**Background**

A university research group runs outdoor trials of remote presence. A person who cannot come along should meet others on snowy campus paths through a friendly figure. The group needs a snowman-shaped telepresence robot: it drives under remote control, shows the operator's face and sends back a view of the path. One robot is built a year.

**Goals**

- Reads as a snowman of two balls from 10 m.
- Drives forward at 0.8 m/s or more on trodden snow, and turns on the spot.
- Climbs 15 degrees, stands on that slope in any heading, and holds itself there without power.
- Runs for 2 h on a charge.
- Shows the face between 0.8 and 1.3 m above the ground.
- Gives the laser scanner a level, unobstructed view of at least 180 degrees ahead.
- Has a stop that a bystander can reach. It cuts the drives without software while the call stays up.
- Lets the batteries be reached without tools.

**Constraints**

- At most 800 mm wide, 800 mm long and 1,350 mm high, for doors and the group's van.
- At most 50 kg, for two people to lift.
- Average ground pressure at most 7 kPa, and 50 mm clear under the robot.
- 24 V system, rated at 430 W.
- Falling snow, slush and meltwater, down to -10 °C.
- It carries the group's own devices:
  - tablet, 169.5 x 240 x 7.5 mm, 470 g, 5 V;
  - action camera, 59 x 21 x 41 mm, 74 g, 5 V, without a thread, so it must be held by its body;
  - laser scanner, 60 mm square and 87 mm high, 210 g, 12 V, four M3 threads on a 40 mm square, with its window 42 to 71 mm above its base.

---

**Standing on snow**

The ground decides the base. I expect about 40 kg. The skin alone holds some 62 litres of foam, and a dense grade could add several kilograms, so I size everything for 46 kg, or 451 N. Four wheels 256 mm across and 130 wide, sunk 20 mm, bear on about 69 mm of length each while rolling. That gives 451 N / (4 x 69 x 130 mm²) = 12.6 kPa, well over the limit. Two rubber belts 130 wide with 300 mm on the ground give 451 / (2 x 300 x 130) = 5.8 kPa. So it is tracked and steers by driving the belts at different speeds.

Each belt has 22 inner lugs at 60 mm pitch. A twelve-tooth star pushes the lugs and two discs guide them, all milled from HDPE plate. Snow would pack a closed sprocket, so the star has deep gullets and the discs have windows, and the lugs push the snow through. There is no scraper. Six aluminium sleeves run through each wheel and take the bolts' clamp, so the bolts stay tight even if the plastic creeps.

The idler in front has no recoil spring. Two eccentrics shift its axle over 12 mm to tension the belt. Two acetal rollers per side carry the runs between the wheels, the lower one on a strut inside the belt.

**Two motors in a narrow hull**

One turn of the star moves the belt 12 x 60 = 720 mm, so 80 rpm gives 0.96 m/s. The effective radius is 720 / 2π = 115 mm. Up 15 degrees, gravity asks 117 N, a start at 0.5 m/s² asks 23 N, and snow drag, taken as 0.15 of the load, asks 65 N. That is 205 N in all, or 12 N m a side. A turn on the spot asks about 10. A 150 W motor gives 0.6 N m, and through 30:1 at 80% that is 14 N m, so it is enough.

Planetary stage, motor, brake and encoder take 183 mm in line. Two such stacks won't fit across a 266 mm frame, so I stand the motors upright on right-angle gearheads and let them rise into the hollow body. Each gearhead has a keyed hollow output on a 20 mm stainless shaft. The shaft runs in two 6004 bearings, one in each track plate, so the belt's pull stays out of the gearhead. A torque arm with a rubber bush takes the reaction: 28 N m peak over 71 mm is 394 N. With its set screw and bush screw undone, a gearmotor draws inward and lifts out through the deck.

The frame is 20 mm slotted aluminium profile, sawn and tapped, between laser-cut plates. For one robot a year that needs no welding jig, and slot nuts let me add clips and brackets later. The inner track plates are closed walls that keep snow out of the power bay. Tabs on them stand in notches of the belly tray and set both tracks in line. Tray and power plate have drains.

**A snowman without a mould**

A formed shell would look smoother, but two large balls need moulds that one robot can't justify. I build the balls from 526 foam cubes of 50 mm, routed from slab and glued. The body is 14 cubes across and the head eight. The lowest body course is only six cubes wide, 300 mm, and passes between the belts, whose inner edges are 330 apart. The next course starts at 305 mm, 49 above the belts.

The body splits into a front and a rear half, each on an ABS former. Two thumb screws hold each half to the deck. Higher up, two further formers slide under keepers on the mast, so that a half can't tip off. Glue lines add up over the courses, so each keeper is set to its own half at the first fitting.

Four posts carry the neck plate, and four more the head plate. A push of 60 N at 1 m height has a lever of 0.77 m over the posts' upper side screws. That is 46 N m, shared by two pairs of posts 140 apart: 165 N in each, which an M5 end screw carries easily. How far the 3 mm neck plate flexes under such a push is to be tested.

The scanner sits in the neck, ahead of the head's lowest course. The head's front corners first cut its view 18 degrees behind square, which leaves 216 degrees. The tablet stands on the head in a cradle that tilts from 15 to 25 degrees and is clamped by a wing screw. Its top clip slides up 22 mm to free the tablet. The camera sits in a spring clamp on a ball head. Claws, clip and mounts are printed in nylon powder, because their shapes are awkward and their loads small.

**Power, stopping and tipping**

A 24 V, 20 Ah pack drives the robot, and an 84 Wh reserve keeps the electronics alive. On level snow the belts need 68 N x 0.96 m/s = 65 W, about 102 W at the motors' terminals. With 51 W for electronics, contactor and brakes, 480 Wh last about 3 h.

The stop button lies in series with the contactor's coil and both brakes, so pressing it cuts the drives and sets the brakes with no software involved. The computer, router and tablet keep their supply. Rolling down 15 degrees the motors return at most 72 W, which a chopper burns in a 100 W resistor.

Parked on 15 degrees, each brake must hold 117 / 2 N x 0.115 m = 6.7 N m. A 0.3 N m brake behind 30:1 holds 9. Together the brakes slip at 157 N, or 157 / 0.8 = 196 N with the gearheads' losses. On that slope it takes about 198 N at the belts to lift an end, and only 172 N if the robot weighs 40 kg, so an emergency stop can lift one; such stops are to be tested. If it doesn't settle back, weaker brakes are needed, for which 9 against 6.7 N m leaves room.

The motors can lift it too: they pull 244 N rated and twice that at peak. I put an inertial sensor on the control board to cut the torque at 18 degrees. Behind it, without software, two tails of the inner plates at each end, joined by a skid bar, land at 20 degrees. The robot would balance on its sprockets only at 38.

**Wiring, building and service**

The heavy leads stay in the chassis. Signal cables enter a sealed box through split glands, so they pass with their plugs on, and climb the mast in clips behind the scanner's view. A plug at the neck feeds tablet and camera.

Each track side is built on the bench. The belt slides on before the outer discs and the outer plate close the side. Both sides, with their mast posts already on, then stand in the tray; rails, power plate, deck, box and packs follow, then neck, body halves and head. For service, the power plate drops 70 mm on its leads after six screws, and the three main fuses unscrew from the rear panel with the skin on.

**Against the brief**

- Snowman from 10 m: two white balls, 700 and 400 mm wide; to be judged outdoors.
- Size: met; 700 x 796 mm, and 1,222 high with the tablet clip raised, within 800 x 800 x 1,350.
- Mass: about 40 kg, and 46 with dense foam, against 50. These are estimates; the foam's grade is to be fixed and the robot weighed.
- Ground pressure: met, 5.8 of 7 kPa average.
- Clearance: met; 79 mm under the skids' tails, 83 under the hull, where 50 is asked.
- Speed: met forward, 0.96 m/s for 0.8. Reverse is held to 0.3 m/s, because neither camera nor scanner looks straight behind.
- Slope: torque (12 of 14 N m) and brakes (6.7 of 9) meet it. With the centre of mass estimated at 298 mm high and 15 behind the middle, it tips at atan(135 / 298) = 24 degrees at worst. Grip on snow is to be tested.
- Turning on the spot: 10 of 14 N m; to be tested in deep snow.
- Running time: 3 h estimated; to be tested in the cold.
- 24 V: met. 430 W: two motors at 80% efficiency and 51 W of electronics make 426 W before converter losses, so this has no margin and must be measured. If it draws more, the driver's current limit must come down.
- Face height: met, 0.98 to 1.17 m over the tilt range, inside 0.8 to 1.3.
- Scanner view: met, 216 degrees; the least is 180.
- Stop: met, at the rear of the neck, 0.66 m up.
- Batteries: met; thumb screws and a strap buckle.
- Devices: all three fit; the claws leave the tablet 0.4 mm a side, the clamp opens to the camera's 41 mm, and the scanner has its four M3 screws.
- Snow and -10 °C: not yet met, and to be tested. Tablet and camera stand in the open, and the hull's front is open on the battery packs, which rely on their own sealed cases and plugs. With cables in their sockets, tablet and camera need a clear weather cover before release, one that lets the voice through; its fit, glare and height are to be worked out. Whether both work at -10 °C is a question for their makers; if not, the cover needs heating.

The weak spots are mine to own. A push of 50 to 60 N at 1 m height rocks the robot back onto its skid. Facing up the slope, only 379 N x 0.135 m - 102 N x 0.298 m = 21 N m holds a 40 kg robot, so 21 N will do; and without a front skid nothing would catch it if it is pushed forward. So each end has one. Both reach out 398 mm from the middle, almost to the 800 mm, and still land at 20 degrees, so that on firm ground they clear the foot of a 15 degree slope by some 20 mm. Tipped onto the rear one on the slope, a 40 kg robot has its centre of mass only about 0.18 m uphill of it, so 392 N x 0.18 m / 1.1 m = 64 N at the head can still turn it over, and someone from the group must walk beside it there. The group hasn't agreed to that yet; without it, the centre of mass must come lower. A skid that ended level with the body would leave only 0.13 m, or 46 N. The skids are to be push-tested, and they may catch on kerbs; I still have to ask whether the routes have any, which would then need ramps. The model doesn't have the weather cover yet. The torque cut depends on controller software that is still to be written. Wet snow may yet pack the wheels, and each star would then need a scraper.

design.py (build123d, millimetres) builds the pieces and their assembly, and ends with product, the parts list, where each made piece names the folder of its shop programs. Its other words: bodies: what moves as one, the first standing still; joins: how the copies of a body hold; joints: a tree, each at 0 in the pose drawn; holds_by: the pair that keeps a setting, or hand, or load; stops: copies that meet at the end of a range; couples: gears, screws, belts and cables; rolls: how it runs on the floor; cables: drawn only; order: each copy with the way it comes from, and how far; show: about six seconds of the product at work; along: threaded on before the wire is fixed; in_place: wound, tied or threaded where it sits; yearly: how many are made in a year; spec: the ratings, loads, sizes and flows of such a product; turn: leaves its place by turning; drives: what moves each axis. Part 1 of 3:

FILE: design.py
"""Snowman telepresence robot: a tracked base and a profile mast inside two balls of foam cubes. The front is -y, the robot's left is +x."""
import math

from build123d import *


# ---------------------------------------------------------------- stock and fits
THIN, SHEET, PLATE = 2.28, 3.04, 4.76  # aluminium sheet gauges
BEND_R = 2.5
LEAD = 0.5  # lead-in on bores, spigots and shoulders
SLIP = 0.02  # off a shaft that slides into its bore
FLOAT = 0.3  # end play that keeps two bearings from being braced against each other
SHAFT_PRESS, PRESS, PLASTIC_PRESS = 0.008, 0.02, 0.08  # interference of a bearing's seat: on a shaft (k5), in metal (N7), in plastic
PLAY = 0.1  # off a barrel that centres a plastic wheel, and off a pilot in sheet
CLEAR = {3: 3.4, 4: 4.5, 5: 5.5, 6: 6.6, 8: 9}
PITCH = {2.5: 0.45, 3: 0.5, 4: 0.7, 5: 0.8, 6: 1, 6.35: 1.27, 8: 1.25, 16: 1.5, 22: 1.5, 25: 1.5}
TRIPOD = 6.35  # 1/4-20 UNC camera thread, ISO 1222
WASHER = {4: (4.3, 9, 0.8), 5: (5.3, 10, 1), 6: (6.4, 12, 1.6), 8: (8.4, 23, 4)}  # bore, outside, thickness
CLINCH = {4: (5.4, 7.9), 5: (6.4, 8.7)}  # self-clinching nuts: hole, body

# ---------------------------------------------------------------- foam shell
CUBE, CUBE_R = 50, 3
# All six faces are routed, to 0.2. Glue lines of up to 0.2 are left out
BODY_Z, HEAD_Z, HEAD_GAP = 255, 691, 8
# A quarter of each course, lowest first: rows from the middle forward, cubes from the middle sideways; o is a backing cube.
BODY_COURSES = [
    ("", "", "..#", "..#", "..#", "###", "#"),
    ("......#", ".....##", "..####", "....##", "...##", ".###", "##"),
    ("......#", "......#", ".....o#", "....o#", "...o#", "..o#", "###"),
    ("......#", "......#", ".....o#", "....o#", "...o#", "..o#", "###"),
    ("......#", ".....o#", ".....#", "....o#", "...o#", ".o##", "##"),
    (".....o#", ".....#", "....o#", "....#", "..o##", "o##", "#"),
    ("....##", "....##", "....#", "...##", "####", "##"),
    ("...##", "...##", "...##", ".###", ".##"),
]  # the rear half repeats the front
HEAD_COURSES = [
    ("...#", "..#", "###"),
    ("...#", "..##", "###", "##"),
    ("...#", "..##", ".##", "##"),
    ("...#", "..#", "###", "#"),
    (".#", "###", "##"),
    (".#", "#"),
]
BACKING_BORE = 36  # lightens the cubes that only tie their neighbours together from behind
HEAD_SPLIT = 3  # courses under the head's former
STOP_WELL = {(6, 4)}  # course and row whose middle cubes make way for the stop button
CAMERA_NOTCH = {(3, 2), (4, 2)}  # the same for the camera's foot
FORMER_T, FORMER_X, FORMER_Y, FORMER_BAY = 5, 145, (105, 295), (100, 205)  # under each half of the body
FORMER_INSET, FORMER_WINDOW = 6, 32  # the head former's windows lie within the cubes' outlines
FORMER_INSERT = (5.6, 9, 1)  # barrel, flange and its thickness; the flange lies on top, where the thumb screw can't draw it out
RIM_COURSE, RIM_COLUMN = 6, 4  # the neck formers are glued under two cubes of this course and column
RIM_Z = BODY_Z + RIM_COURSE * CUBE
FORK_PLAY, FORK_LEAD = 4, (15, 40)  # their room beside the mast posts, and their lead-in across and along
# A half's own height puts its formers 1.5 lower to 2.7 higher; each keeper slides in its post's slot and is set over its former at the first fitting.
KEEPER_D, KEEPER_L, KEEPER_GAP = 19.05, 20, 1  # 3/4 inch bar

# ---------------------------------------------------------------- frame: 20 series profile, slot 6, M5 slot nuts
BAR, SLOT, SLOT_LIP, SLOT_W, SLOT_DEPTH, WEB, CORE_D, END_TAP = 20, 6, 2, 12, 6, 1.2, 4.2, 12
FRAME_W, FRAME_L, FRAME_Z, DECK_TOP = 266, 400, 90, BODY_Z - FORMER_T
DECK_Z = DECK_TOP - THIN
RAIL_CELLS = 3
POST_X, POST_Y, MAST_Y = (FRAME_W - BAR) / 2, (FRAME_L - BAR) / 2, 70
CORNER_POSTS = [(s * POST_X, y) for s in (1, -1) for y in (-POST_Y, POST_Y)]
MAST_POSTS = [(s * POST_X, y) for s in (1, -1) for y in (-MAST_Y, MAST_Y)]
NECK_POSTS = [(120, 0), (-120, 0), (0, -70), (0, 70)]
PLATE_SCREW_Z = (FRAME_Z + 15, DECK_TOP - 18)
NECK_TOP, HEAD_TOP = 609, 896  # upper faces of the neck plate and the head plate
CORNER_L, MAST_L, NECK_L = DECK_Z - FRAME_Z, NECK_TOP - SHEET - FRAME_Z, HEAD_TOP - SHEET - NECK_TOP
NECK_PLATE, NECK_WAY, NECK_PLUG = (270, 190), (12, -25), (78, -45)
GROMMET = (20, 26, 30, 27.4)  # bore, groove, flange, barb; a USB-A plug passes
ARM_X, ARM_Y, ARM_SCREW_Y = 38, 262, 82
SHELF_L, SHELF_Z = 102, NECK_TOP + BAR
SHELF_Y = ARM_Y - SHELF_L / 2
SHELF_SCREWS = (2 * ARM_X, SHELF_L - 24)
FASCIA_T, FASCIA_H, FASCIA_PLAY = 8, 15, 0.4  # the black strip between the arms' ends, under the scanner
TRAY_RIM, TRAY_RIM_W = 22, 216
TAB_Y, TAB_L, TAB_PLAY = 110, 30, 0.2  # the inner plates stand in notches of the tray, which set both tracks in line
DECK_L, THUMB_AT, THUMB_L, THUMB_WASHER = 480, (128, 230), 8, (4.3, 12, 1.6)
PANEL_W, PANEL_H, SWITCH_DROP, PANEL_HOLE = 200, 104, 34, 22.3  # rear panel with a 22 mm hole to IEC 60947-5-1
CHARGE_X, SOCKET_HOLE = 52, 16.2  # the charging socket beside the main switch
FUSE_DROP, FUSE_L = 76, 47  # three fuse holders in a row under the switch
RAIL_TOP = FRAME_Z + RAIL_CELLS * BAR
APRON_X, APRON_SLANT, APRON_PLAY, APRON_SCREWS = 115, 30, 0.3, 160  # closes the hull between rear posts, rail and panel
BULKHEAD_Y, BULKHEAD_T, BULKHEAD_PLAY = BAR / 2 - MAST_Y, 3, 0.5  # the front stays open; this wall behind the packs shuts the power bay
BULKHEAD_WAY, RESERVE_WAY = (-55, 221), (50, 225)  # x and z of its ways for the packs' leads
SKID, SKID_R, TAIL_ROOT = (384, 93), 14, (153, 222)  # the rear anti-tip bar's y and z, on tails of the inner plates that pass over the rails; the front one mirrors it
SKIDS = [(s * SKID[0], SKID[1]) for s in (-1, 1)]
SKID_PITCH = 20  # the tails land at this pitch, and the bar then lies flat on the snow

# ---------------------------------------------------------------- tracks
TRACK_X, TRACK_W = 230, 130
LUG_PITCH, TEETH, LUGS = 60, 12, 22
CORD_R = TEETH * LUG_PITCH / (2 * math.pi)
AXLE_Y = (LUGS - TEETH) * LUG_PITCH / 4
WHEEL_R, CARCASS, TREAD_H = 110, 8, 10
AXLE_Z = WHEEL_R + CARCASS + TREAD_H
TREAD_L, TREAD_ROOT, TREAD_TIP = 85, 15, 9
LUG_R, LUG_AT, LUG_W = 12, 108, 22
DISC_T, STAR_T, BARREL_D, BOLT_PCD, BOLTS = 15.875, 25.4, 40, 68, 6  # planed plate
WHEEL_W = 2 * DISC_T + STAR_T
WHEEL_X = TRACK_X - WHEEL_W / 2
DISC_WINDOW, SPOKE, WINDOW_R = (46, 98), 12, 7  # right through, with the spokes behind the star's teeth
GULLET_W, GULLET_ROOT, TOOTH_R = 26, 62, 3  # the lugs push snow down the gullets and out of the discs' windows
HUB_D, HUB_FLANGE, IDLER_CORE, RING_D, CLAMP_BORE = 85, 12, 25, 88, 52
HUB_HOLE, HUB_HOLE_PCD = 14, 62  # lightening holes between the bolts
DOWEL_D, DOWEL_HOLE, DOWEL_SUNK = 11.112, 11.2, 2  # sleeves of 7/16 inch bar take the wheel bolts' clamp and drive the plastic
ROLLER_R, ROLLER_CORE, ROLLER_BORE = 30, 29, 20
ROLLER_DZ = WHEEL_R - ROLLER_R
SMALL, LARGE = (12, 18.4, 32, 10), (20, 27, 42, 12)  # sealed bearings 6201-2RS and 6004-2RS: bore, inner ring, outside, width
INNER_X, OUTER_X = FRAME_W / 2 + PLATE, 284  # the facing sides of the track plates; the spokes pass at 25, the finger gap of ISO 13854
SPAN = OUTER_X - INNER_X
AXLE_D, AXLE_TAP, TUBE_BORE = 17.462, 17, 12.1  # 11/16 inch bar as drawn
END_GAP = 0.8  # axles and shafts stop so far short, so that their end screws clamp the rings and sleeves
IDLER_BAR, SPACER_BORE, FLAT_AT, SLOT_PLAY = 12.7, 12.8, 4.5, 0.2  # the idler's axle, with a flat at each end
CAM_R, CAM_THROW, CAM_KEY, CAM_KEY_AT, CAM_PIN = 18, 6, 6.1, 16.5, (6, 10)  # eccentrics that tension the belt, turned by a 6 mm hexagon key
CAM_WASHER = (6.4, 17, 3)  # thick, because it bridges the eccentric's bore
IDLER_TRAVEL = 2 * CAM_THROW + 2
IDLER_GAP = 1.8  # the idler's axle stops so far short, so that its outer screw still clamps when plates and eccentrics are of thin stock
IDLER_X, IDLER_L = FRAME_W / 2 - PLATE, SPAN + 4 * PLATE - IDLER_GAP
TIE_BAR, TIE_SCREWS = (38.1, 12.7), 20
STRUT_X, STRUT_W, STRUT_SCREWS, STRUT_END = 172, 25.4, 14, 12  # hangs the lower roller from the tie bar, inside the belt's width
STRUT_L = ROLLER_DZ - TIE_BAR[0] / 2 + STRUT_END
ARM_W, ARM_BOSS, STEM_W = 56, 82, 36  # outer plate

# ---------------------------------------------------------------- sprocket drive
SHAFT_D, SHOULDER_D, SEAL, SHAFT_TAP = LARGE[0], 25, (25, 35, 7), 22
FLANGE_D, FLANGE_PCD, HOUSING_FLANGE, HOUSING_L, PILOT_D, PILOT_L, SEAL_Z, SEAL_LIP_D = 75, 63, 6, 21, 50, 4.5, 12.5, 29
CIRCLIP, CIRCLIP_GROOVE = (36, 44.5, 1.75), 1.85  # DIN 472 for a 42 mm bore: inside, groove diameter, thickness; the groove's width
NOSE_BORE, CAP_T, CAP_NOSE = 37, 3, PLATE - 2 * FLOAT
DOME_D, DOME_H, DOME_WALL = 44, 7.5, 2  # the cap is blind, and shuts in the bearing and the shaft's end screw
SEAT_X = OUTER_X + FLOAT  # outer face of the outer bearing, which floats; the inner one locates the shaft, between its shoulder and circlip
SEAL_SLEEVE_L = SEAT_X - LARGE[3] - WHEEL_X - WHEEL_W
# Each gearmotor hangs on its shaft by a keyed hollow output; the shaft is short enough for it to be drawn off inward.
GEAR_X, GEAR_BOX, GEAR_L, QUILL_D, MOTOR_D = 98, 70, 68, 36, 63
SHAFT_X, QUILL_END, SET_SCREW_X = 70, INNER_X - SEAL_SLEEVE_L, 117
SHAFT_L = SEAT_X - END_GAP - SHAFT_X
KEY_W, KEY_L, KEY_SUNK, KEYWAY_TO = 6, 40, 3.5, 12.8  # DIN 6885 for a 20 mm shaft
KEYS_X = (102, TRACK_X - 4)
MOTOR_STACK = [(60, 75), (MOTOR_D, 170), (58, 200), (46, 218)]  # planetary stage, motor, brake, encoder: diameter, top over the axle
MOTOR_X, MOTOR_LEAD_Z = GEAR_X - GEAR_L / 2, 85
TORQUE_T, TORQUE_HALF, TORQUE_AT, TORQUE_EYE = 7.94, 32, (-45, 55), 14  # the torque arm, and its eye from the sprocket's axis
BUSH = (6.1, 10, 16, 12)  # bore, inner tube, outer tube, length
BUSH_X = GEAR_X + (TORQUE_T - BUSH[3]) / 2
TORQUE_POST_L = FRAME_W / 2 - BUSH_X - BUSH[3]

# ---------------------------------------------------------------- supply and electronics
PACK, PACK_Y, PACK_R, PACK_SOCKET = (180, 110, 120), -135, 5, (-55, 33)
PACK_HANDLE = (12, 90, 26)
CHOCK, CHOCK_PLAY, CHOCK_SCREWS = (30, 120), 0.3, (PACK[0] + 20, 84)
CHOCK_FIXINGS = [(s * CHOCK_SCREWS[0] / 2, PACK_Y + t * CHOCK_SCREWS[1] / 2) for s in (1, -1) for t in (1, -1)]
BLUE_PACK, BLUE_AT = (75, 70, 38), (50, -155)
STRAP_W, STRAP_T, STRAP_Y = 25, 1.2, -152
# The power parts stand on a plate under an opening of the tray; six screws from below let it down 70, on the slack of its leads.
HATCH, HATCH_Y, POWER_PLATE, POWER_Z = (200, 148), 26, (232, 160), FRAME_Z - THIN
HATCH_SCREWS = [(s * 109, HATCH_Y + k * 68) for s in (1, -1) for k in (-1, 0, 1)]
CONTACTOR_AT, CONTACTOR_EARS, CONTACTOR_H = (-61, -23), 58, (52, 62)
DRIVER_AT, DRIVER_EARS, DRIVER_H = (39, -5), (104, 60), 34
CHOPPER_AT, CHOPPER, CHOPPER_EARS = (20, 76), (50, 40, 18), 62
RESISTOR_AT, RESISTOR, RESISTOR_EARS = (-73, 64), (48, 66, 24), (37, 35)
UNIT_FIXINGS = [*[(x + s * ears / 2, y) for (x, y), ears in ((CONTACTOR_AT, CONTACTOR_EARS), (CHOPPER_AT, CHOPPER_EARS)) for s in (1, -1)],
                *[(x + s * ears[0] / 2, y + t * ears[1] / 2) for (x, y), ears in ((DRIVER_AT, DRIVER_EARS), (RESISTOR_AT, RESISTOR_EARS)) for s in (1, -1) for t in (1, -1)]]
DRAIN, PLATE_DRAINS = 8, [(-92, 14), (90, 90), (-35, 90)]
TRAY_DRAINS = [(0, AXLE_Y), (0, -MAST_Y), *[(s * SET_SCREW_X, t * AXLE_Y) for s in (1, -1) for t in (1, -1)]]
EAR_T, STANDOFF_D, STANDOFF_L = 3, 4.2, 10
BOX, BOX_WALL, BOX_BOSS, LID_H, LID_SCREWS = (200, 150, 72), 3, 8, 18, (184, 134)
BOX_FLANGES, BOX_FEET = (230, 100), (216, 76)
MOUNT, MOUNT_STUD, MOUNT_TAP = (15, 10), 10, 4.5
CARRIER_SCREWS, BOSS_TAP, CORNER_TAP = (144, 92), 6.5, 12
BOX_Z = DECK_TOP + MOUNT[1]
GLAND_Z, GLAND_D, GLAND_FLATS, GLAND_THREAD, GLAND_L, GLAND_PCD = 52, 25, 30, 11, 28, 11  # split, so that leads go in with their plugs on
GLAND_BORE, GLAND_SEAT, SEAT_SPAN, GLAND_ROOM = 18, 20, (12, 26), 42  # the seat holds a slit rubber insert; the room is the floor gland's hole in the deck
# Each insert has one way for each of its cables, of that cable's diameter.
GLAND_WAYS = [{"left motor": 6, "head": 5, "USB": 3.5, "scanner": 4}, {"right motor": 6, "stop": 4}, {"feed": 5, "supply": 5, "thermistor": 3, "coil": 3, "driver": 3}]
GLANDS = [((BOX[0] / 2, 0, GLAND_Z), (1, 0, 0)), ((-BOX[0] / 2, 0, GLAND_Z), (-1, 0, 0)), ((-28, 48, 0), (0, 0, -1))]
CARRIER = (186, 136)
BOARD, BOARD_HOLES, BOARD_AT = (110, 80, 1.6), (102, 72), (-32, -18)
COMPUTER_HOLES, COMPUTER_AT = (49, 58), (56, -30)
ROUTER_HOLES, ROUTER_AT = 58, (42, 51)
BOARD_Z = BOX_Z + BOX_BOSS + STANDOFF_L
LOOP, WIDE_LOOP, CLIP_REACH, CLIP_TAB, CLIP_BAND = 5, 11, 12, 3, 1  # cable clips
RUN_Z, RISER_Z, HEAD_CLIP_Z = (203, 229), (410, 490), 835
# Plugs on the control board, from its middle.
PLUGS = {"supply": (-8, 33), "driver": (11, 33), "coil": (24, 33), "feed": (38, 33), "stop": (-30, -34), "thermistor": (-49, 2), "right motor": (-31, 33), "left motor": (49, 18),
         "scanner": (49, 2), "router": (49, -7), "computer": (49, -21), "head": (36, -34)}

# ---------------------------------------------------------------- sensors and tablet
SCANNER_Y, SCANNER_W, SCANNER_BASE, SCANNER_WINDOW, SCANNER_RING, SCANNER_H, SCANNER_SCREWS = -200, 60, 42, 71, 80, 87, 40
SCANNER_PLATE = (92, (-36, 21), 2)  # its cooling plate: width, from and to along y, thickness
PACK_STUDS = [(-77, 85), (-39, 85)]  # two bright heads on the drive pack's front
STOP_Y = 222
HEAD_BAR, HEAD_STEM, HEAD_MIDDLE = (292, 94), (60, 146, 88), 120  # head plate
SPACER_D, SPACER_TAP, HANGERS = 9.525, 12, (236, 74)  # 3/8 inch bar
STAND_POSTS = 2 * CUBE - 10  # they stand in the corners of the cap's well and locate it
FORMER_Z = HEAD_Z + HEAD_SPLIT * CUBE
CROWN_Z = HEAD_Z + len(HEAD_COURSES) * CUBE + HEAD_GAP
HANGER_L, STAND_POST_L = HEAD_TOP - SHEET - FORMER_Z - HEAD_GAP, CROWN_Z - HEAD_TOP
CAMERA_Y, FOOT_T, FOOT_SCREWS = -162, 8.5, (24, 34)
BALL_D, BALL_UP, CLAMP_Z = 16, 15.5, 941
CAMERA, LENS_AT, LENS_D, BUTTON_AT = (59, 21, 41), (14, 27), 23, (-16, 26)
JAW_Z, IDLE_GAP = 12, 36
SIDE_X, SIDE_TOP, SIDE_SCREWS, WHEEL_T = 147, 960, (-12, 32), 4
TABLET, SCREEN = (169.5, 240, 7.5), (148, 197)
TABLET_AT, TILT, TILT_RANGE = (0, -125, 966), 19, (15, 25)  # centred on the head
PAD_T = 7  # printed pads between tablet and cradle
CRADLE_BACK = TABLET[2] + PAD_T
TABLET_PLAY, CRADLE_LEG = 0.4, (54, 84, 50)  # the legs straddle the head's top course
FOOT_X, FOOT_HOLES, CLIP_W, CLIP_HOLES = 66, (6, 18), 44, (24, 202)
CLIP_TRAVEL, KNOB_L = 22, 6  # the top clip slides up on two thumb screws, so that the tablet lifts out of its claws
WING_L = 10  # the wing screw that clamps the tilt
PIVOT_UP, PIVOT_BACK, LOCK_R = 112, 32, 32  # on the tablet: up its face and behind it
STAND_W, STAND_Y, STAND_TAIL, STAND_NOSE = 140, (-80, 100), 14, 11
EAR_X, EAR_SPAN, EAR_H = STAND_W / 2 - THIN - WASHER[5][2], (68, 126), 56  # the cradle's ears
ON_TABLET = Location(TABLET_AT, (90 - TILT, 0, 0))  # x across, y up the face, z out of it
PIVOT = (ON_TABLET * Pos(0, PIVOT_UP, -PIVOT_BACK)).position
LOCK = PIVOT - Vector(0, 0, LOCK_R)
LOCK_ON_EAR = (PIVOT_UP - LOCK_R * math.cos(math.radians(TILT)), PIVOT_BACK + LOCK_R * math.sin(math.radians(TILT)) - CRADLE_BACK)

FLOOR = (Align.CENTER, Align.CENTER, Align.MIN)
CUT = Mode.SUBTRACT


# ================================================================ features
def rod(d, z0, z1, mode=Mode.ADD):
    """A round boss or hole from z0 to z1, at the current locations."""
    with Locations((0, 0, z0)):
        Cylinder(d / 2, z1 - z0, align=FLOOR, mode=mode)


def block(xs, ys, zs, mode=Mode.ADD):
    with Locations((xs[0], ys[0], zs[0])):
        Box(xs[1] - xs[0], ys[1] - ys[0], zs[1] - zs[0], align=Align.MIN, mode=mode)


def outline(points, radius=0, mode=Mode.ADD):
    """A polygon in the current sketch, with its corners rounded."""
    with BuildSketch() as shape:
        Polygon(*points, align=None)
        if radius:
            fillet(shape.vertices(), radius)
    face = shape.sketch.face()
    add(face if face.normal_at().Z > 0 else -face, mode=mode)


def both_sides(half):
    return [*half, *[(-x, y) for x, y in reversed(half)]]


def grid(x, y):
    return [(s * x / 2, t * y / 2) for s in (1, -1) for t in (1, -1)]


def circle(pcd, count, start=0):
    return [(pcd / 2 * math.cos(a), pcd / 2 * math.sin(a)) for a in (math.radians(start + 360 * k / count) for k in range(count))]


def holes(d, points):
    with Locations(*points):
        Circle(d / 2, mode=CUT)


def window(at, size, radius=6):
    with Locations(at):
        RectangleRounded(*size, radius, mode=CUT)


def stepped(start, *steps, bore=False, lead=LEAD):
    """The (radius, z) line of a stepped shaft or bore from (diameter, end) steps, with a lead-in on each exposed corner."""
    way, line = (1 if bore else -1), []
    for k, (d, end) in enumerate(steps):
        r = d / 2
        first = k == 0 or way * (steps[k - 1][0] - d) > 4 * lead
        last = k == len(steps) - 1 or way * (steps[k + 1][0] - d) > 4 * lead
        line += [(r + way * lead, start), (r, start + lead)] if first else [(r, start)]
        line += [(r, end - lead), (r + way * lead, end)] if last else [(r, end)]
        start = end
    return line


def spun(outside, inside=None):
    """Revolves the section between two (radius, z) lines about Z."""
    inside = inside or [(0, outside[0][1]), (0, outside[-1][1])]
    with BuildSketch(Plane.XZ) as section:
        Polygon(*outside, *reversed(inside), align=None)
    revolve(section.sketch, Axis.Z)


def flange(edge, out, shape):
    """Folds a flange up from a THIN sheet on z = 0. edge: where the bend begins; out: the way it leaves the sheet; shape: a sketch along the edge and up from the underside."""
    out, rise = Vector(out), BEND_R + THIN
    face = Plane(Vector(edge) + out * rise, x_dir=Vector(0, 0, 1).cross(out), z_dir=out)
    root = shape.edges().sort_by(Axis.Y)[0].bounding_box()
    extrude(face * shape, -THIN)
    with BuildSketch(Plane(Vector(edge) + face.x_dir * root.min.X + Vector(0, 0, rise), x_dir=(0, 0, -1), z_dir=-face.x_dir)) as bend:
        Circle(rise)
        Circle(BEND_R, mode=CUT)
        Rectangle(rise, rise, align=Align.MIN, mode=Mode.INTERSECT)
    extrude(bend.sketch, root.size.X, dir=face.x_dir)


def tab(width, height):
    """The outline of a plain flange."""
    with BuildSketch() as shape:
        with Locations((0, BEND_R + THIN)):
            Rectangle(width, height - BEND_R - THIN, align=(Align.CENTER, Align.MIN))
        fillet(shape.vertices().group_by(Axis.Y)[-1], 5)
    return shape.sketch


# ================================================================ foam shell
def make_cube():
    with BuildPart() as cube:
        Box(CUBE, CUBE, CUBE)
        fillet(cube.edges(), CUBE_R)
    return cube.part


def make_backing_cube():
    with BuildPart() as cube:
        add(make_cube())
        Hole(BACKING_BORE / 2)
    return cube.part


FORMER_INSERTS = [(s * THUMB_AT[0], THUMB_AT[1]) for s in (1, -1)]


def make_body_former():
    with BuildPart() as former:
        with BuildSketch() as plan:
            outline(both_sides([(FORMER_X, FORMER_Y[1]), (FORMER_X, FORMER_Y[0]), (FORMER_BAY[0], FORMER_Y[0]), FORMER_BAY]), 4)
            with Locations((POST_X, FORMER_Y[0]), (-POST_X, FORMER_Y[0])):
                SlotCenterToCenter(2 * (POST_Y - FORMER_Y[0]), 11, rotation=90, mode=CUT)  # slides past the deck's screw heads
            fillet([v for v in plan.vertices().group_by(Axis.Y)[0] if abs(abs(v.X) - POST_X) < 6], 3)
        extrude(amount=FORMER_T)
        with Locations(*[(x, y, FORMER_T) for x, y in FORMER_INSERTS]):
            CounterBoreHole(FORMER_INSERT[0] / 2, FORMER_INSERT[1] / 2 + PLAY, FORMER_INSERT[2])
    return former.part


def make_neck_former():
    """Passes outside a mast post and under its keeper, so that the half is led in and can't tip off the deck."""
    inside, outside = POST_X + BAR / 2 + FORK_PLAY, (RIM_COLUMN + 1) * CUBE - FORMER_INSET
    near, far = FORMER_INSET, 2 * CUBE - FORMER_INSET
    with BuildPart() as former:
        with BuildSketch():
            outline([(outside, near), (outside, far), (inside, far), (inside, near + FORK_LEAD[1]), (inside + FORK_LEAD[0], near)], 4)
        extrude(amount=FORMER_T)
    return former.part


def make_keeper():
    """Round, so that it leads the neck former in under it."""
    return sleeve(KEEPER_D, CLEAR[5], KEEPER_L)


def make_head_former():
    ring, tip, aside = [(k * CUBE - FORMER_INSET) / 2 for k in (5, 7, 1)]
    with BuildPart() as former:
        with BuildSketch() as plan:
            for wide, long in ((6, 6), (8, 2), (2, 8)):
                Rectangle(wide * CUBE - 2 * FORMER_INSET, long * CUBE - 2 * FORMER_INSET)
            Rectangle(4 * CUBE, 4 * CUBE, mode=CUT)
            Rectangle(2 * NECK_POSTS[0][0] + BAR + 4, BAR + 4, mode=CUT)
            fillet(plan.vertices(), 4)
            holes(CLEAR[4], grid(*HANGERS))
            for x, y in ((tip, aside), (ring, 1.5 * CUBE), (ring, ring), (1.5 * CUBE, ring), (aside, tip)):
                with GridLocations(2 * x, 2 * y, 2, 2):
                    RectangleRounded(FORMER_WINDOW, FORMER_WINDOW, 4, mode=CUT)
        extrude(amount=HEAD_GAP)
    return former.part


# ================================================================ frame
def profile_section(cells=1):
    """Slotted profile, one or more 20 mm cells along Y."""
    face, core = BAR / 2, BAR / 2 - SLOT_DEPTH
    slot = both_sides([(SLOT / 2, face + 1), (SLOT / 2, face - SLOT_LIP), (SLOT_W / 2, face - SLOT_LIP), (SLOT_W / 2, SLOT_W / 2 + WEB), (core - WEB, core)])
    wall, waist = face - SLOT_LIP, face - SLOT_W / 2 - 1.7
    knee = core - WEB + SLOT_DEPTH - waist
    void = both_sides([(core - WEB, -SLOT_DEPTH), (knee, -waist), (wall, -waist), (wall, waist), (knee, waist), (core - WEB, SLOT_DEPTH)])
    middles = [(k - (cells - 1) / 2) * BAR for k in range(cells)]
    with BuildSketch() as section:
        RectangleRounded(BAR, cells * BAR, 1)
        with Locations(*[Location((0, y), turn) for y in middles for turn in (90, -90)], Location((0, middles[-1]), 0), Location((0, middles[0]), 180)):
            outline(slot, mode=CUT)
        for y in middles[1:]:
            with Locations((0, y - face)):
                outline(void, mode=CUT)
        holes(CORE_D, [(0, y) for y in middles])
    return section.sketch


def post(length):
    with BuildPart() as bar:
        extrude(profile_section(), length)
        rod(5, 0, END_TAP, CUT)
        rod(5, length - END_TAP, length, CUT)
    return bar.part


def make_corner_post():
    return post(CORNER_L)


def make_mast_post():
    return post(MAST_L)


def make_neck_post():
    return post(NECK_L)


def make_skid_bar():
    return post(FRAME_W)


def make_shelf_arm():
    with BuildPart() as arm:
        extrude(profile_section(), ARM_Y, both=True)
    return arm.part


def make_cross_rail():
    with BuildPart() as rail:
        extrude(profile_section(RAIL_CELLS), FRAME_W / 2, both=True)
        with BuildSketch(Plane.YZ):
            with GridLocations(BAR, 2 * POST_X, RAIL_CELLS, 2):
                Circle(CLEAR[5] / 2)
        extrude(amount=BAR, both=True, mode=CUT)
    return rail.part


def make_belly_tray():
    reach = FRAME_L / 2 - BEND_R - THIN
    with BuildPart() as tray:
        with BuildSketch():
            RectangleRounded(2 * INNER_X, FRAME_L, 3)
            with GridLocations(2 * INNER_X, 2 * TAB_Y, 2, 2):
                Rectangle(2 * PLATE + TAB_PLAY, TAB_L + TAB_PLAY, mode=CUT)
            with Locations((0, FRAME_L / 2), (0, -FRAME_L / 2)):
                Rectangle(TRAY_RIM_W, 2 * (BEND_R + THIN), mode=CUT)
            with GridLocations(TRAY_RIM_W + 3, FRAME_L, 2, 2):
                SlotOverall(16, 3, rotation=90, mode=CUT)  # bend reliefs
            holes(CLEAR[5], CORNER_POSTS + MAST_POSTS)
            window((0, HATCH_Y), HATCH, 3)
            holes(CLINCH[4][0], HATCH_SCREWS)
            holes(CLEAR[4], CHOCK_FIXINGS)
            with Locations(*[(s * (PACK[0] / 2 + 1), STRAP_Y) for s in (1, -1)]):
                SlotOverall(STRAP_W + 7, 5, rotation=90, mode=CUT)
            holes(DRAIN, TRAY_DRAINS)
        extrude(amount=THIN)
        for s in (1, -1):
            flange((0, s * reach, 0), (0, s, 0), tab(TRAY_RIM_W, TRAY_RIM))
    return tray.part


def make_power_plate():
    with BuildPart() as plate:
        with BuildSketch():
            with Locations((0, HATCH_Y)):
                RectangleRounded(*POWER_PLATE, 6)
            holes(CLEAR[4], HATCH_SCREWS)
            holes(CLINCH[4][0], UNIT_FIXINGS)
            holes(DRAIN, PLATE_DRAINS)
        extrude(amount=THIN)
    return plate.part


BULKHEAD_FIXINGS = [(s * POST_X, z) for s in (1, -1) for z in (FRAME_Z + 30, DECK_TOP - 33)]
APRON_FIXINGS = [(s * APRON_SCREWS / 2, (FRAME_L + BAR) / 2) for s in (1, -1)]


def make_bulkhead():
    """Drawn flat, with y as the height."""
    side = FRAME_W / 2 - BULKHEAD_PLAY
    with BuildPart() as wall:
        with BuildSketch():
            outline(both_sides([(side, FRAME_Z + BULKHEAD_PLAY), (side, DECK_Z - BULKHEAD_PLAY)]), 4)
            holes(CLEAR[5], [*BULKHEAD_FIXINGS, RESERVE_WAY])
            holes(GROMMET[1], [BULKHEAD_WAY])
        extrude(amount=BULKHEAD_T)
    return wall.part


def make_apron():
    """Lies on the rear rail. Its cheeks slant in from the posts to the switch panel, which leaves room for fingers at the thumb screws."""
    slant = math.radians(APRON_SLANT)
    front, back = FRAME_L / 2 + APRON_PLAY, DECK_L / 2 - THIN - APRON_PLAY
    deep = back - front - (BEND_R + THIN) * math.sin(slant)
    narrow = APRON_X - deep * math.tan(slant)
    with BuildPart() as apron:
        with BuildSketch():
            outline(both_sides([(APRON_X, front), (narrow, front + deep), (narrow - BEND_R - THIN, back)]))
            holes(CLEAR[5], APRON_FIXINGS)
        extrude(amount=THIN)
        for s in (1, -1):
            flange((s * (APRON_X + narrow) / 2, front + deep / 2, 0), (s * math.cos(slant), math.sin(slant), 0), tab(deep / math.cos(slant), DECK_Z - RAIL_TOP - 2 * APRON_PLAY))
    return apron.part


def make_pack_chock():
    """Cups one end of the drive pack, about the pack's middle."""
    with BuildPart() as chock:
        with BuildSketch():
            with Locations((PACK[0] / 2 + 3, 0)):
                RectangleRounded(*CHOCK, 2)
            window((0, 0), (PACK[0] + 2 * CHOCK_PLAY, PACK[1] + 2 * CHOCK_PLAY), PACK_R)
            window((0, 0), (PACK[0] + 10, 2 * (PACK_Y - STRAP_Y) + STRAP_W + 10), 2)  # clears the strap
            holes(4, [(CHOCK_SCREWS[0] / 2, s * CHOCK_SCREWS[1] / 2) for s in (1, -1)])
        extrude(amount=PLATE)
    return chock.part


def make_deck():
    """Drawn upside down, with the switch panel folded up."""
    with BuildSketch() as panel:
        add(tab(PANEL_W, PANEL_H))
        holes(PANEL_HOLE, [(0, SWITCH_DROP), (-CHARGE_X, FUSE_DROP)])
        holes(SOCKET_HOLE, [(CHARGE_X, SWITCH_DROP), (0, FUSE_DROP), (CHARGE_X, FUSE_DROP)])
    x, y, _ = GLANDS[2][0]
    with BuildPart() as deck:
        with BuildSketch():
            RectangleRounded(2 * INNER_X, DECK_L, 6)
            with Locations((0, DECK_L / 2)):
                Rectangle(PANEL_W, 2 * (BEND_R + THIN), mode=CUT)
            with Locations(*[(s * (PANEL_W + 3) / 2, DECK_L / 2) for s in (1, -1)]):
                SlotOverall(16, 3, rotation=90, mode=CUT)  # bend reliefs
            with GridLocations(2 * POST_X + BAR, 2 * MAST_Y, 2, 2):
                RectangleRounded(2 * BAR + 2, BAR + 2, 2, mode=CUT)
            window((0, PACK_Y), (PACK[0] + 10, PACK[1] + 8), 4)
            window((0, AXLE_Y - 12), (2 * GEAR_X + 10, GEAR_BOX + 34))  # drawn inward off its shaft, a gearmotor lifts out here with its torque arm
            holes(12, [(s * SET_SCREW_X, AXLE_Y) for s in (1, -1)])  # for the set screws' key
            holes(GLAND_ROOM, [(-x, y)])
            holes(CLEAR[5], CORNER_POSTS)
            holes(CLEAR[4], grid(*BOX_FEET) + grid(2 * THUMB_AT[0], 2 * THUMB_AT[1]))
        extrude(amount=THIN)
        flange((0, DECK_L / 2 - BEND_R - THIN, 0), (0, 1, 0), panel.sketch)
    return deck.part


def make_neck_plate():
    with BuildPart() as plate:
        with BuildSketch():
            RectangleRounded(*NECK_PLATE, 10)
            holes(GROMMET[1], [NECK_WAY])
            window((-80, 0), (46, 110))
            window((80, 18), (46, 74))
            holes(CLEAR[5], MAST_POSTS + NECK_POSTS + grid(2 * ARM_X, 2 * ARM_SCREW_Y))
            holes(SOCKET_HOLE, [NECK_PLUG])
        extrude(amount=SHEET)
    return plate.part


def shelf(d, points):
    with BuildPart() as plate:
        with BuildSketch():
            RectangleRounded(2 * ARM_X + BAR, SHELF_L, 2)
            holes(CLEAR[5], grid(*SHELF_SCREWS))
            holes(d, points)
        extrude(amount=SHEET)
    return plate.part


def make_scanner_shelf():
    return shelf(CLEAR[3], [(x, y + SHELF_Y + SCANNER_Y) for x, y in grid(SCANNER_SCREWS, SCANNER_SCREWS)])


def make_fascia():
    """Its tongues slide into the arms' slots, and it is glued under the scanner's shelf."""
    side, tongue = ARM_X - BAR / 2 - FASCIA_PLAY, SLOT / 2 - FASCIA_PLAY
    with BuildPart() as fascia:
        block((-side, side), (0, FASCIA_T), (BAR / 2 - FASCIA_H, BAR / 2))
        block((-side - 2 * SLOT_LIP, side + 2 * SLOT_LIP), (FASCIA_T / 2, FASCIA_T), (-tongue, tongue))
    return fascia.part


def make_stop_shelf():
    return shelf(PANEL_HOLE, [(0, STOP_Y - SHELF_Y)])


# ================================================================ track units
PLATE_SCREWS = [(y, z) for y in (-POST_Y, -MAST_Y, MAST_Y, POST_Y) for z in PLATE_SCREW_Z]
FLANGE_SCREWS, BOLT_HOLES, HUB_HOLES = circle(FLANGE_PCD, 4, 45), circle(BOLT_PCD, BOLTS), circle(HUB_HOLE_PCD, BOLTS, 180 / BOLTS)
CAM_STOP = (CAM_R + CAM_PIN[0] / 2 - AXLE_Y, CAM_THROW)
TORQUE_POST = (AXLE_Y + TORQUE_AT[0], TORQUE_AT[1])


def running_gear_holes():
    """The holes that both track plates share, about the middle of the track."""
    holes(PILOT_D, [(AXLE_Y, 0)])
    holes(CLEAR[5], [(AXLE_Y + x, y) for x, y in FLANGE_SCREWS])
    holes(CLEAR[6], [(0, ROLLER_DZ), (0, TIE_SCREWS / 2), (0, -TIE_SCREWS / 2)])
    holes(CAM_PIN[0] - PRESS, [CAM_STOP])
    with Locations((-AXLE_Y, 0)):
        SlotCenterToCenter(IDLER_TRAVEL, SMALL[0] + SLOT_PLAY, mode=CUT)


def make_inner_plate():
    """A closed wall between the running gear and the hull."""
    low, high, end = FRAME_Z - AXLE_Z, DECK_Z - AXLE_Z, FRAME_L / 2
    (under, over), skid = [z - AXLE_Z for z in TAIL_ROOT], Vector(SKID[0], SKID[1] - AXLE_Z)
    knee, shoulder = Vector(end + BAR + 2, under), Vector(end, over)
    tangent = lambda start, s: skid + ((start - skid).normalized() * SKID_R).rotate(Axis.Z, s * math.degrees(math.acos(SKID_R / (start - skid).length)))
    with BuildPart() as plate:
        with BuildSketch() as plan:
            outline(both_sides([(end, low), (end, high)]), 5)
            tail = [Vector(end, under), knee, tangent(knee, 1), tangent(shoulder, -1), shoulder]
            for s in (1, -1):
                outline([(s * p.X, p.Y) for p in tail])
                with Locations((s * skid.X, skid.Y)):
                    Circle(SKID_R)
            fillet([v for v in plan.vertices() if end - 1 < abs(v.X) < knee.X + 1 and under - 1 < v.Y < over + 1], 2.5)
            with Locations((TAB_Y, low), (-TAB_Y, low)):
                RectangleRounded(TAB_L, 2 * THIN, 1)
            running_gear_holes()
            holes(CLEAR[5], [(y, z - AXLE_Z) for y, z in (*PLATE_SCREWS, *SKIDS)])
            holes(CLEAR[6], [TORQUE_POST])
        extrude(amount=PLATE)
    return plate.part


def make_outer_plate():
    with BuildPart() as plate:
        with BuildSketch() as plan:
            with Locations((-IDLER_TRAVEL / 4, 0)):
                SlotCenterToCenter(2 * AXLE_Y + IDLER_TRAVEL / 2, ARM_W)
            SlotCenterToCenter(2 * ROLLER_DZ, STEM_W, rotation=90)
            fillet([v for v in plan.vertices() if abs(v.X) < STEM_W and abs(v.Y) < ARM_W], 25)
            with Locations((AXLE_Y, 0)):
                Circle(ARM_BOSS / 2)
            running_gear_holes()
            holes(CLEAR[6], [(0, -ROLLER_DZ)])
            with GridLocations(140, 0, 2, 1):
                SlotOverall(54, 26, mode=CUT)
        extrude(amount=PLATE)
    return plate.part


def wheel_blank(radius):
    """Starts the sketch of a plastic wheel, with its bore and the holes for the dowel sleeves."""
    Circle(radius)
    Circle(BARREL_D / 2, mode=CUT)
    holes(DOWEL_HOLE, BOLT_HOLES)


def make_wheel_disc():
    with BuildSketch() as windows:
        Circle(DISC_WINDOW[1])
        Circle(DISC_WINDOW[0], mode=CUT)
        for k in range(BOLTS // 2):
            Rectangle(2 * WHEEL_R, SPOKE, rotation=180 / TEETH + 360 * k / BOLTS, mode=CUT)
        fillet(windows.vertices(), WINDOW_R)
    with BuildPart() as disc:
        with BuildSketch():
            wheel_blank(WHEEL_R)
            add(windows.sketch, mode=CUT)
        extrude(amount=DISC_T)
    return disc.part


def make_star():
    with BuildPart() as star:
        with BuildSketch() as plan:
            wheel_blank(WHEEL_R)
            with PolarLocations(WHEEL_R, TEETH):
                SlotOverall(2 * (WHEEL_R - GULLET_ROOT), GULLET_W, mode=CUT)
            fillet([v for v in plan.vertices() if math.hypot(v.X, v.Y) > WHEEL_R - 1], TOOTH_R)
        extrude(amount=STAR_T)
    return star.part


def make_idler_ring():
    with BuildPart() as ring:
        with BuildSketch():
            wheel_blank(RING_D / 2)
        extrude(amount=STAR_T)
    return ring.part


def make_clamp_ring():
    """Bolted down on the dowel sleeves, it keeps the outer disc on."""
    with BuildPart() as ring:
        with BuildSketch():
            Circle(HUB_D / 2)
            Circle(CLAMP_BORE / 2, mode=CUT)
            holes(CLEAR[6], BOLT_HOLES)
        extrude(amount=SHEET)
    return ring.part


def axle_line(start):
    """A roller's axle that begins at this x."""
    return stepped(0, (AXLE_D, WHEEL_X - start), (SMALL[0] - SLIP, OUTER_X - END_GAP - start))


# Turned pieces: their outside and inside as (radius, z) lines.
HUB_OUTSIDE = stepped(-HUB_FLANGE, (HUB_D, 0), (BARREL_D - PLAY, WHEEL_W))
SPROCKET_BORE = stepped(-HUB_FLANGE, (SHAFT_D, WHEEL_W), bore=True)
IDLER_BORE = stepped(-HUB_FLANGE, (SMALL[2] - PRESS, SMALL[3]), (IDLER_CORE, WHEEL_W - SMALL[3] - FLOAT), (SMALL[2] - PRESS, WHEEL_W), bore=True)
ROLLER_OUTSIDE = stepped(0, (2 * ROLLER_R, WHEEL_W), lead=1)
ROLLER_INSIDE = stepped(0, (SMALL[2] - PLASTIC_PRESS, SMALL[3]), (ROLLER_BORE, WHEEL_W - SMALL[3] - FLOAT), (SMALL[2] - PLASTIC_PRESS, WHEEL_W), bore=True)
AXLE_OUTSIDE, SHORT_AXLE_OUTSIDE = axle_line(INNER_X), axle_line(STRUT_X + STRUT_W)
IDLER_OUTSIDE = stepped(0, (SMALL[0] - SLIP, 2 * PLATE + 3), (IDLER_BAR, WHEEL_X - 3 - IDLER_X), (SMALL[0] - SLIP, IDLER_L))
SHAFT_OUTSIDE = stepped(0, (SHAFT_D - SLIP, INNER_X - 1 - SHAFT_X), (SHAFT_D + SHAFT_PRESS, INNER_X + LARGE[3] - SHAFT_X),
                        (SHOULDER_D, WHEEL_X - HUB_FLANGE - SHAFT_X), (SHAFT_D - SLIP, SHAFT_L))
HOUSING_OUTSIDE = stepped(-PILOT_L, (PILOT_D - PLAY, 0), (FLANGE_D, HOUSING_FLANGE), (PILOT_D, HOUSING_L))
HOUSING_INSIDE = stepped(-PILOT_L, (LARGE[2], LARGE[3]), (SEAL[1], SEAL_Z + SEAL[2]), (SEAL_LIP_D, HOUSING_L), bore=True)
CAP_OUTSIDE = stepped(-DOME_H, (DOME_D, -CAP_T), (FLANGE_D, 0), (LARGE[2] - PLAY, CAP_NOSE))
CAP_FLOOR = DOME_WALL - DOME_H
CAP_INSIDE = [(NOSE_BORE / 2, CAP_FLOOR), (NOSE_BORE / 2, CAP_NOSE - LEAD), (NOSE_BORE / 2 + LEAD, CAP_NOSE)]
TUBE_L, SLEEVE_L, IDLER_SPACER_L, DOWEL_L = WHEEL_W - 2 * SMALL[3], OUTER_X - WHEEL_X - WHEEL_W, WHEEL_X - INNER_X, WHEEL_W + DOWEL_SUNK
FLAT_L = PLATE + LEAD


def hub(bore, keyed):
    with BuildPart() as part:
        spun(HUB_OUTSIDE, bore)
        with Locations(*BOLT_HOLES):
            rod(6, -HUB_FLANGE, 0, CUT)
            rod(DOWEL_HOLE, -DOWEL_SUNK, 0, CUT)
        with Locations(*HUB_HOLES):
            rod(HUB_HOLE, -HUB_FLANGE, 0, CUT)
        if keyed:
            block((0, KEYWAY_TO), (-KEY_W / 2, KEY_W / 2), (-HUB_FLANGE, WHEEL_W), CUT)
    return part.part


def make_sprocket_hub():
    return hub(SPROCKET_BORE, keyed=True)


def make_idler_hub():
    return hub(IDLER_BORE, keyed=False)


def make_roller():
    with BuildPart() as roller:
        spun(ROLLER_OUTSIDE, ROLLER_INSIDE)
        with BuildSketch(Plane.XY.offset(DISC_T)):
            Circle(ROLLER_R + 1)
            Circle(ROLLER_CORE / 2, mode=CUT)
        extrude(amount=STAR_T, mode=CUT)  # the belt's lugs run in this groove
    return roller.part


def tapped_axle(line):
    length = line[-1][1]
    with BuildPart() as axle:
        spun(line)
        rod(6, 0, AXLE_TAP, CUT)
        rod(6, length - AXLE_TAP, length, CUT)
    return axle.part


def make_axle():
    return tapped_axle(AXLE_OUTSIDE)


def make_short_axle():
    return tapped_axle(SHORT_AXLE_OUTSIDE)


def make_idler_axle():
    """A draw bolt through both plates: the outer screw alone clamps eccentrics, plates, spacers and bearings, and the flats turn both eccentrics as one."""
    with BuildPart() as axle:
        add(tapped_axle(IDLER_OUTSIDE))
        for z in (0, IDLER_L - FLAT_L):
            block((FLAT_AT, IDLER_BAR), (-IDLER_BAR, IDLER_BAR), (z, z + FLAT_L), CUT)
    return axle.part


def make_eccentric():
    """Turns with the idler's axle against a pin in the plate, and so moves the axle along its slot."""
    with BuildSketch() as seat:
        Circle((SMALL[0] + SLOT_PLAY) / 2)
        with Locations((FLAT_AT + SLOT_PLAY / 2, 0)):
            Rectangle(SMALL[0], SMALL[0], align=(Align.MIN, Align.CENTER), mode=CUT)
    with BuildPart() as cam:
        with BuildSketch():
            with Locations((CAM_THROW, 0)):
                Circle(CAM_R)
            add(seat.sketch, mode=CUT)
            with Locations((CAM_KEY_AT, 0)):
                RegularPolygon(CAM_KEY / 2, 6, major_radius=False, rotation=30, mode=CUT)
        extrude(amount=PLATE)
    return cam.part


def sleeve_lines(outside, bore, length):
    return stepped(0, (outside, length)), stepped(0, (bore, length), bore=True)


def sleeve(outside, bore, length):
    with BuildPart() as part:
        spun(*sleeve_lines(outside, bore, length))
    return part.part


def make_distance_tube():
    return sleeve(AXLE_D, TUBE_BORE, TUBE_L)


def make_axle_sleeve():
    return sleeve(AXLE_D, TUBE_BORE, SLEEVE_L)


def make_seal_sleeve():
    return sleeve(SHOULDER_D, SHAFT_D, SEAL_SLEEVE_L)


def make_idler_spacer():
    return sleeve(AXLE_D, SPACER_BORE, IDLER_SPACER_L)


def make_dowel_sleeve():
    return sleeve(DOWEL_D, CLEAR[6], DOWEL_L)


def make_drive_shaft():
    with BuildPart() as shaft:
        spun(SHAFT_OUTSIDE)
        rod(8, SHAFT_L - SHAFT_TAP, SHAFT_L, CUT)
        with BuildSketch(Plane.YZ.offset(SHAFT_D / 2 - KEY_SUNK)):
            with Locations(*[(0, x - SHAFT_X) for x in KEYS_X]):
                SlotOverall(KEY_L, KEY_W, rotation=90)
        extrude(amount=KEY_W, mode=CUT)
    return shaft.part


def make_bearing_housing():
    """Only its flange meets the plate; the bearing lies between the shoulder and the circlip's groove."""
    with BuildPart() as housing:
        spun(HOUSING_OUTSIDE, HOUSING_INSIDE)
        rod(CIRCLIP[1], -CIRCLIP_GROOVE, 0, CUT)
        with Locations(*FLANGE_SCREWS):
            rod(5, 0, HOUSING_FLANGE, CUT)
    return housing.part


def make_bearing_cap():
    """Cap and housing are bedded on the outer plate with flange sealant."""
    with BuildPart() as cap:
        spun(CAP_OUTSIDE, [(0, -DOME_H), (0, CAP_FLOOR), *CAP_INSIDE])
        with Locations(*FLANGE_SCREWS):
            rod(CLEAR[5], -CAP_T, 0, CUT)
    return cap.part


def make_torque_arm():
    """Screwed to the gearhead's face, it takes the torque to the inner plate through a rubber bush."""
    half, (x, y), eye = TORQUE_HALF, TORQUE_AT, TORQUE_EYE
    with BuildPart() as arm:
        with BuildSketch():
            outline([(half, -half), (half, half), (x + eye, y + eye), (x - eye, y + eye), (x - eye, y - eye), (-half, -half)], 10)
            Circle((PILOT_D + 2 * SLOT_PLAY) / 2, mode=CUT)
            holes(CLEAR[5], FLANGE_SCREWS)
            holes(BUSH[2], [TORQUE_AT])
        extrude(amount=TORQUE_T)
    return arm.part


def make_torque_post():
    with BuildPart() as part:
        spun(stepped(0, (AXLE_D, TORQUE_POST_L)))
        Hole(3)
    return part.part


STRUT_FIXINGS = [STRUT_X + (STRUT_W + s * STRUT_SCREWS) / 2 for s in (1, -1)]


def make_tie_bar():
    with BuildPart() as bar:
        Box(*TIE_BAR, SPAN, align=FLOOR)
        with GridLocations(TIE_SCREWS, 0, 2, 1):
            rod(6, 0, AXLE_TAP, CUT)
            rod(6, SPAN - AXLE_TAP, SPAN, CUT)
        with Locations(*[Plane.YZ * Pos(0, x - INNER_X) for x in STRUT_FIXINGS]):
            rod(CLEAR[5], -TIE_BAR[0], TIE_BAR[0], CUT)
    return bar.part


def make_roller_strut():
    """Its end at z = 0 stands under the tie bar."""
    with BuildPart() as strut:
        Box(STRUT_W, TIE_BAR[1], STRUT_L, align=FLOOR)
        with GridLocations(STRUT_SCREWS, 0, 2, 1):
            rod(5, 0, AXLE_TAP, CUT)
        with Locations(Plane.YZ * Pos(0, STRUT_L - STRUT_END)):
            rod(CLEAR[6], -STRUT_W, STRUT_W, CUT)
    return strut.part


# ================================================================ electronics
BOARD_POSTS = [(BOARD_AT[0] + x, BOARD_AT[1] + y) for x, y in grid(*BOARD_HOLES)]

MODULE_POSTS = [*[(COMPUTER_AT[0] + x, COMPUTER_AT[1] + y) for x, y in grid(*COMPUTER_HOLES)], *[(ROUTER_AT[0] + s * ROUTER_HOLES / 2, ROUTER_AT[1] + 8) for s in (1, -1)]]


def make_board_carrier():
    with BuildPart() as plate:
        with BuildSketch() as plan:
            Rectangle(*CARRIER)
            chamfer(plan.vertices(), 12)
            window((GLANDS[2][0][0], 57), (50, 60))  # clears the gland in the floor
            window(BOARD_AT, (56, 50))
            holes(CLEAR[4], grid(*CARRIER_SCREWS))
            holes(STANDOFF_D, BOARD_POSTS + MODULE_POSTS)
        extrude(amount=THIN)
    return plate.part


def make_control_board():
    with BuildPart() as board:
        with BuildSketch():
            Rectangle(*BOARD[:2])
            holes(3.2, grid(*BOARD_HOLES))
        extrude(amount=BOARD[2])
    return board.part


# ================================================================ head fittings
SIDE_FIXINGS = [(s * (SIDE_X + SIDE_SCREWS[0]), t * SIDE_SCREWS[1] / 2) for s in (1, -1) for t in (1, -1)]
FOOT_FIXINGS = [(s * FOOT_SCREWS[0] / 2, CAMERA_Y + FOOT_SCREWS[1]) for s in (1, -1)]
SIDE_FOOT_T = 8
TRIPOD_INSERT = (8, 12.7)  # its knurl, 8.7 across, melts into the hole and is drawn at the hole's size


def make_head_plate():
    with BuildPart() as plate:
        with BuildSketch() as plan:
            Rectangle(*HEAD_BAR)
            Rectangle(HEAD_MIDDLE, HEAD_MIDDLE)
            with Locations((0, (HEAD_STEM[2] - HEAD_STEM[1]) / 2)):
                Rectangle(HEAD_STEM[0], HEAD_STEM[1] + HEAD_STEM[2])
            fillet(plan.vertices(), 6)
            for x in (-77, 0, 77):
                window((x, 0), (48, 56), 10)
            holes(CLEAR[5], NECK_POSTS)
            holes(CLEAR[4], grid(*HANGERS) + grid(STAND_POSTS, STAND_POSTS))
            holes(CLINCH[4][0], SIDE_FIXINGS + FOOT_FIXINGS)
        extrude(amount=SHEET)
    return plate.part


def spacer(length):
    with BuildPart() as part:
        spun(stepped(0, (SPACER_D, length)))
        rod(4, 0, SPACER_TAP, CUT)
        rod(4, length - SPACER_TAP, length, CUT)
    return part.part


def make_hanger():
    return spacer(HANGER_L)


def make_stand_post():
    return spacer(STAND_POST_L)


def make_camera_foot():
    """Steps out over the front cubes and carries the ball head."""
    with BuildPart() as foot:
        with BuildSketch():
            with Locations((0, 14)):
                RectangleRounded(48, 60, 6)
            holes(CLEAR[4], [(x, y - CAMERA_Y) for x, y in FOOT_FIXINGS])
        extrude(amount=FOOT_T)
        block((-CUBE, CUBE), (-CUBE, 16), (0, 3.5), CUT)
        with Locations(Location((0, 0, 3.5), (180, 0, 0))):
            CounterSinkHole(3.4, 6.2, counter_sink_angle=82)
    return foot.part


def make_side_mount():
    """Leans out of the head's notch, with a 1/4-20 insert on top; +x is outward."""
    high = SIDE_TOP - HEAD_TOP
    with BuildPart() as mount:
        with BuildSketch(Plane.XZ):
            outline([(-20, 0), (-4, 0), (-4, SIDE_FOOT_T), (15, 39), (8, high - 10), (8, high), (-8, high), (-8, high - 16), (-20, 16)])
        extrude(amount=8, both=True)
        with BuildSketch():
            with Locations((SIDE_SCREWS[0], 0)):
                RectangleRounded(16, SIDE_SCREWS[1] + 14, 4)
            holes(CLEAR[4], [(SIDE_SCREWS[0], s * SIDE_SCREWS[1] / 2) for s in (1, -1)])
        extrude(amount=SIDE_FOOT_T)
        rod(TRIPOD_INSERT[0] - PLASTIC_PRESS, high - TRIPOD_INSERT[1] - 1, high, CUT)
    return mount.part


def make_stand():
    """A channel with two wedge cheeks; the right one has the arc slot that limits the tilt."""
    rise, top = BEND_R + THIN, PIVOT.Z - CROWN_Z
    slack = math.degrees((CLEAR[5] - 5) / 2 / LOCK_R)
    with BuildPart() as stand:
        with BuildSketch():
            with Locations((0, sum(STAND_Y) / 2)):
                Rectangle(STAND_W - 2 * rise, STAND_Y[1] - STAND_Y[0])
            holes(CLEAR[4], grid(STAND_POSTS, STAND_POSTS))
        extrude(amount=THIN)
        for s in (1, -1):
            with BuildSketch() as cheek:
                corners = [(STAND_Y[0], rise), (STAND_Y[1], rise), (STAND_Y[1], STAND_TAIL), (PIVOT.Y - 6, top + STAND_NOSE + 4), (STAND_Y[0], 24)]
                outline([(s * y, z) for y, z in corners])
                fillet(cheek.vertices().sort_by(Axis.Y)[-1], STAND_NOSE - 3)
                holes(CLEAR[5], [(s * PIVOT.Y, top)])
                if s < 0:
                    first, sweep = TILT_RANGE[0] - TILT + slack, TILT_RANGE[1] - TILT_RANGE[0] - 2 * slack
                    with BuildLine(mode=Mode.PRIVATE) as swing:
                        CenterArc((s * PIVOT.Y, top), LOCK_R, first - 90, sweep)
                    SlotArc(swing.edge(), CLEAR[5], mode=CUT)
            flange((s * (STAND_W / 2 - rise), 0, 0), (s, 0, 0), cheek.sketch)
    return stand.part


def make_cradle():
    """Drawn face down: y up the tablet, z backward from the pads."""
    rise = BEND_R + THIN
    side, (low, high), tip = EAR_X - rise, EAR_SPAN, EAR_H - CRADLE_BACK
    with BuildPart() as cradle:
        with BuildSketch():
            top, (inside, outside, long) = CLIP_HOLES[1] + CLIP_TRAVEL + 8, CRADLE_LEG
            outline(both_sides([(CLIP_W / 2, top), (CLIP_W / 2, top - 18), (side, high + 6), (side, low - 6), (outside, long + 4), (outside, 0), (inside, 0), (inside, long)]), 2)
            window((0, (low + high) / 2 + 6), (70, 50), 10)
            holes(CLEAR[3], [(s * FOOT_X, y) for s in (1, -1) for y in FOOT_HOLES])
            with Locations((0, CLIP_HOLES[1] + CLIP_TRAVEL / 2)), GridLocations(CLIP_HOLES[0], 0, 2, 1):
                SlotOverall(CLIP_TRAVEL + 3, CLEAR[3], rotation=90, mode=CUT)  # their ends stop the top clip
        extrude(amount=THIN)
        for s in (1, -1):
            with BuildSketch() as ear:
                outline([(s * y, z) for y, z in [(low, rise), (high, rise), (high, tip - 15), (low + 25, tip), (low, tip)]])
                fillet([v for v in ear.vertices() if v.Y > 2 * rise], 5)
                holes(CLEAR[5], [(s * PIVOT_UP, PIVOT_BACK - CRADLE_BACK)])
                if s > 0:
                    holes(CLINCH[5][0], [LOCK_ON_EAR])  # for the wing screw's nut
            flange((s * side, 0, 0), (s, 0, 0), ear.sketch)
    return cradle.part


def tablet_foot(s):
    """A claw round a lower corner of the tablet, in the tablet's own axes."""
    edge, wall = TABLET[0] / 2, 3
    across = lambda a, b: sorted((s * a, s * b))
    with BuildPart() as foot:
        block(across(FOOT_X - 8, edge), (0, FOOT_HOLES[1] + 6), (-CRADLE_BACK, -TABLET[2]))
        with BuildSketch(Plane.XY.offset(-CRADLE_BACK)):
            outline([(s * x, y) for x, y in [(edge - 17, -wall - 1), (edge + wall, -wall - 1), (edge + wall, 14), (edge - 4, 14), (edge - 8, 6), (edge - 17, 6)]], 2)
        extrude(amount=CRADLE_BACK + wall)
        block(across(0, edge + TABLET_PLAY), (0, TABLET[1]), (-TABLET[2], TABLET_PLAY), CUT)
        with Locations(*[(s * FOOT_X, y) for y in FOOT_HOLES]):
            rod(4, -CRADLE_BACK, -CRADLE_BACK + 5, CUT)  # M3 heat-set inserts
    return foot.part


def make_left_foot():
    return tablet_foot(1)


def make_right_foot():
    return tablet_foot(-1)


def make_top_clip():
    top, play = TABLET[1], TABLET_PLAY
    with BuildPart() as clip:
        with BuildSketch(Plane.YZ):
            outline([(CLIP_HOLES[1] - 8, -CRADLE_BACK), (top + 4, -CRADLE_BACK), (top + 4, 3), (top - 6, 3), (top - 6, 2 * play), (top - 4, play), (top + play, play), (top + play, -TABLET[2]), (CLIP_HOLES[1] - 8, -TABLET[2])])
        extrude(amount=CLIP_W / 2, both=True)
        block((-9, 9), (top + 4, top + 8), (-10, -2))  # finger grip
        with Locations(*[(s * CLIP_HOLES[0] / 2, CLIP_HOLES[1]) for s in (1, -1)]):
            rod(4, -CRADLE_BACK, -CRADLE_BACK + 5, CUT)  # M3 heat-set inserts
    return clip.part
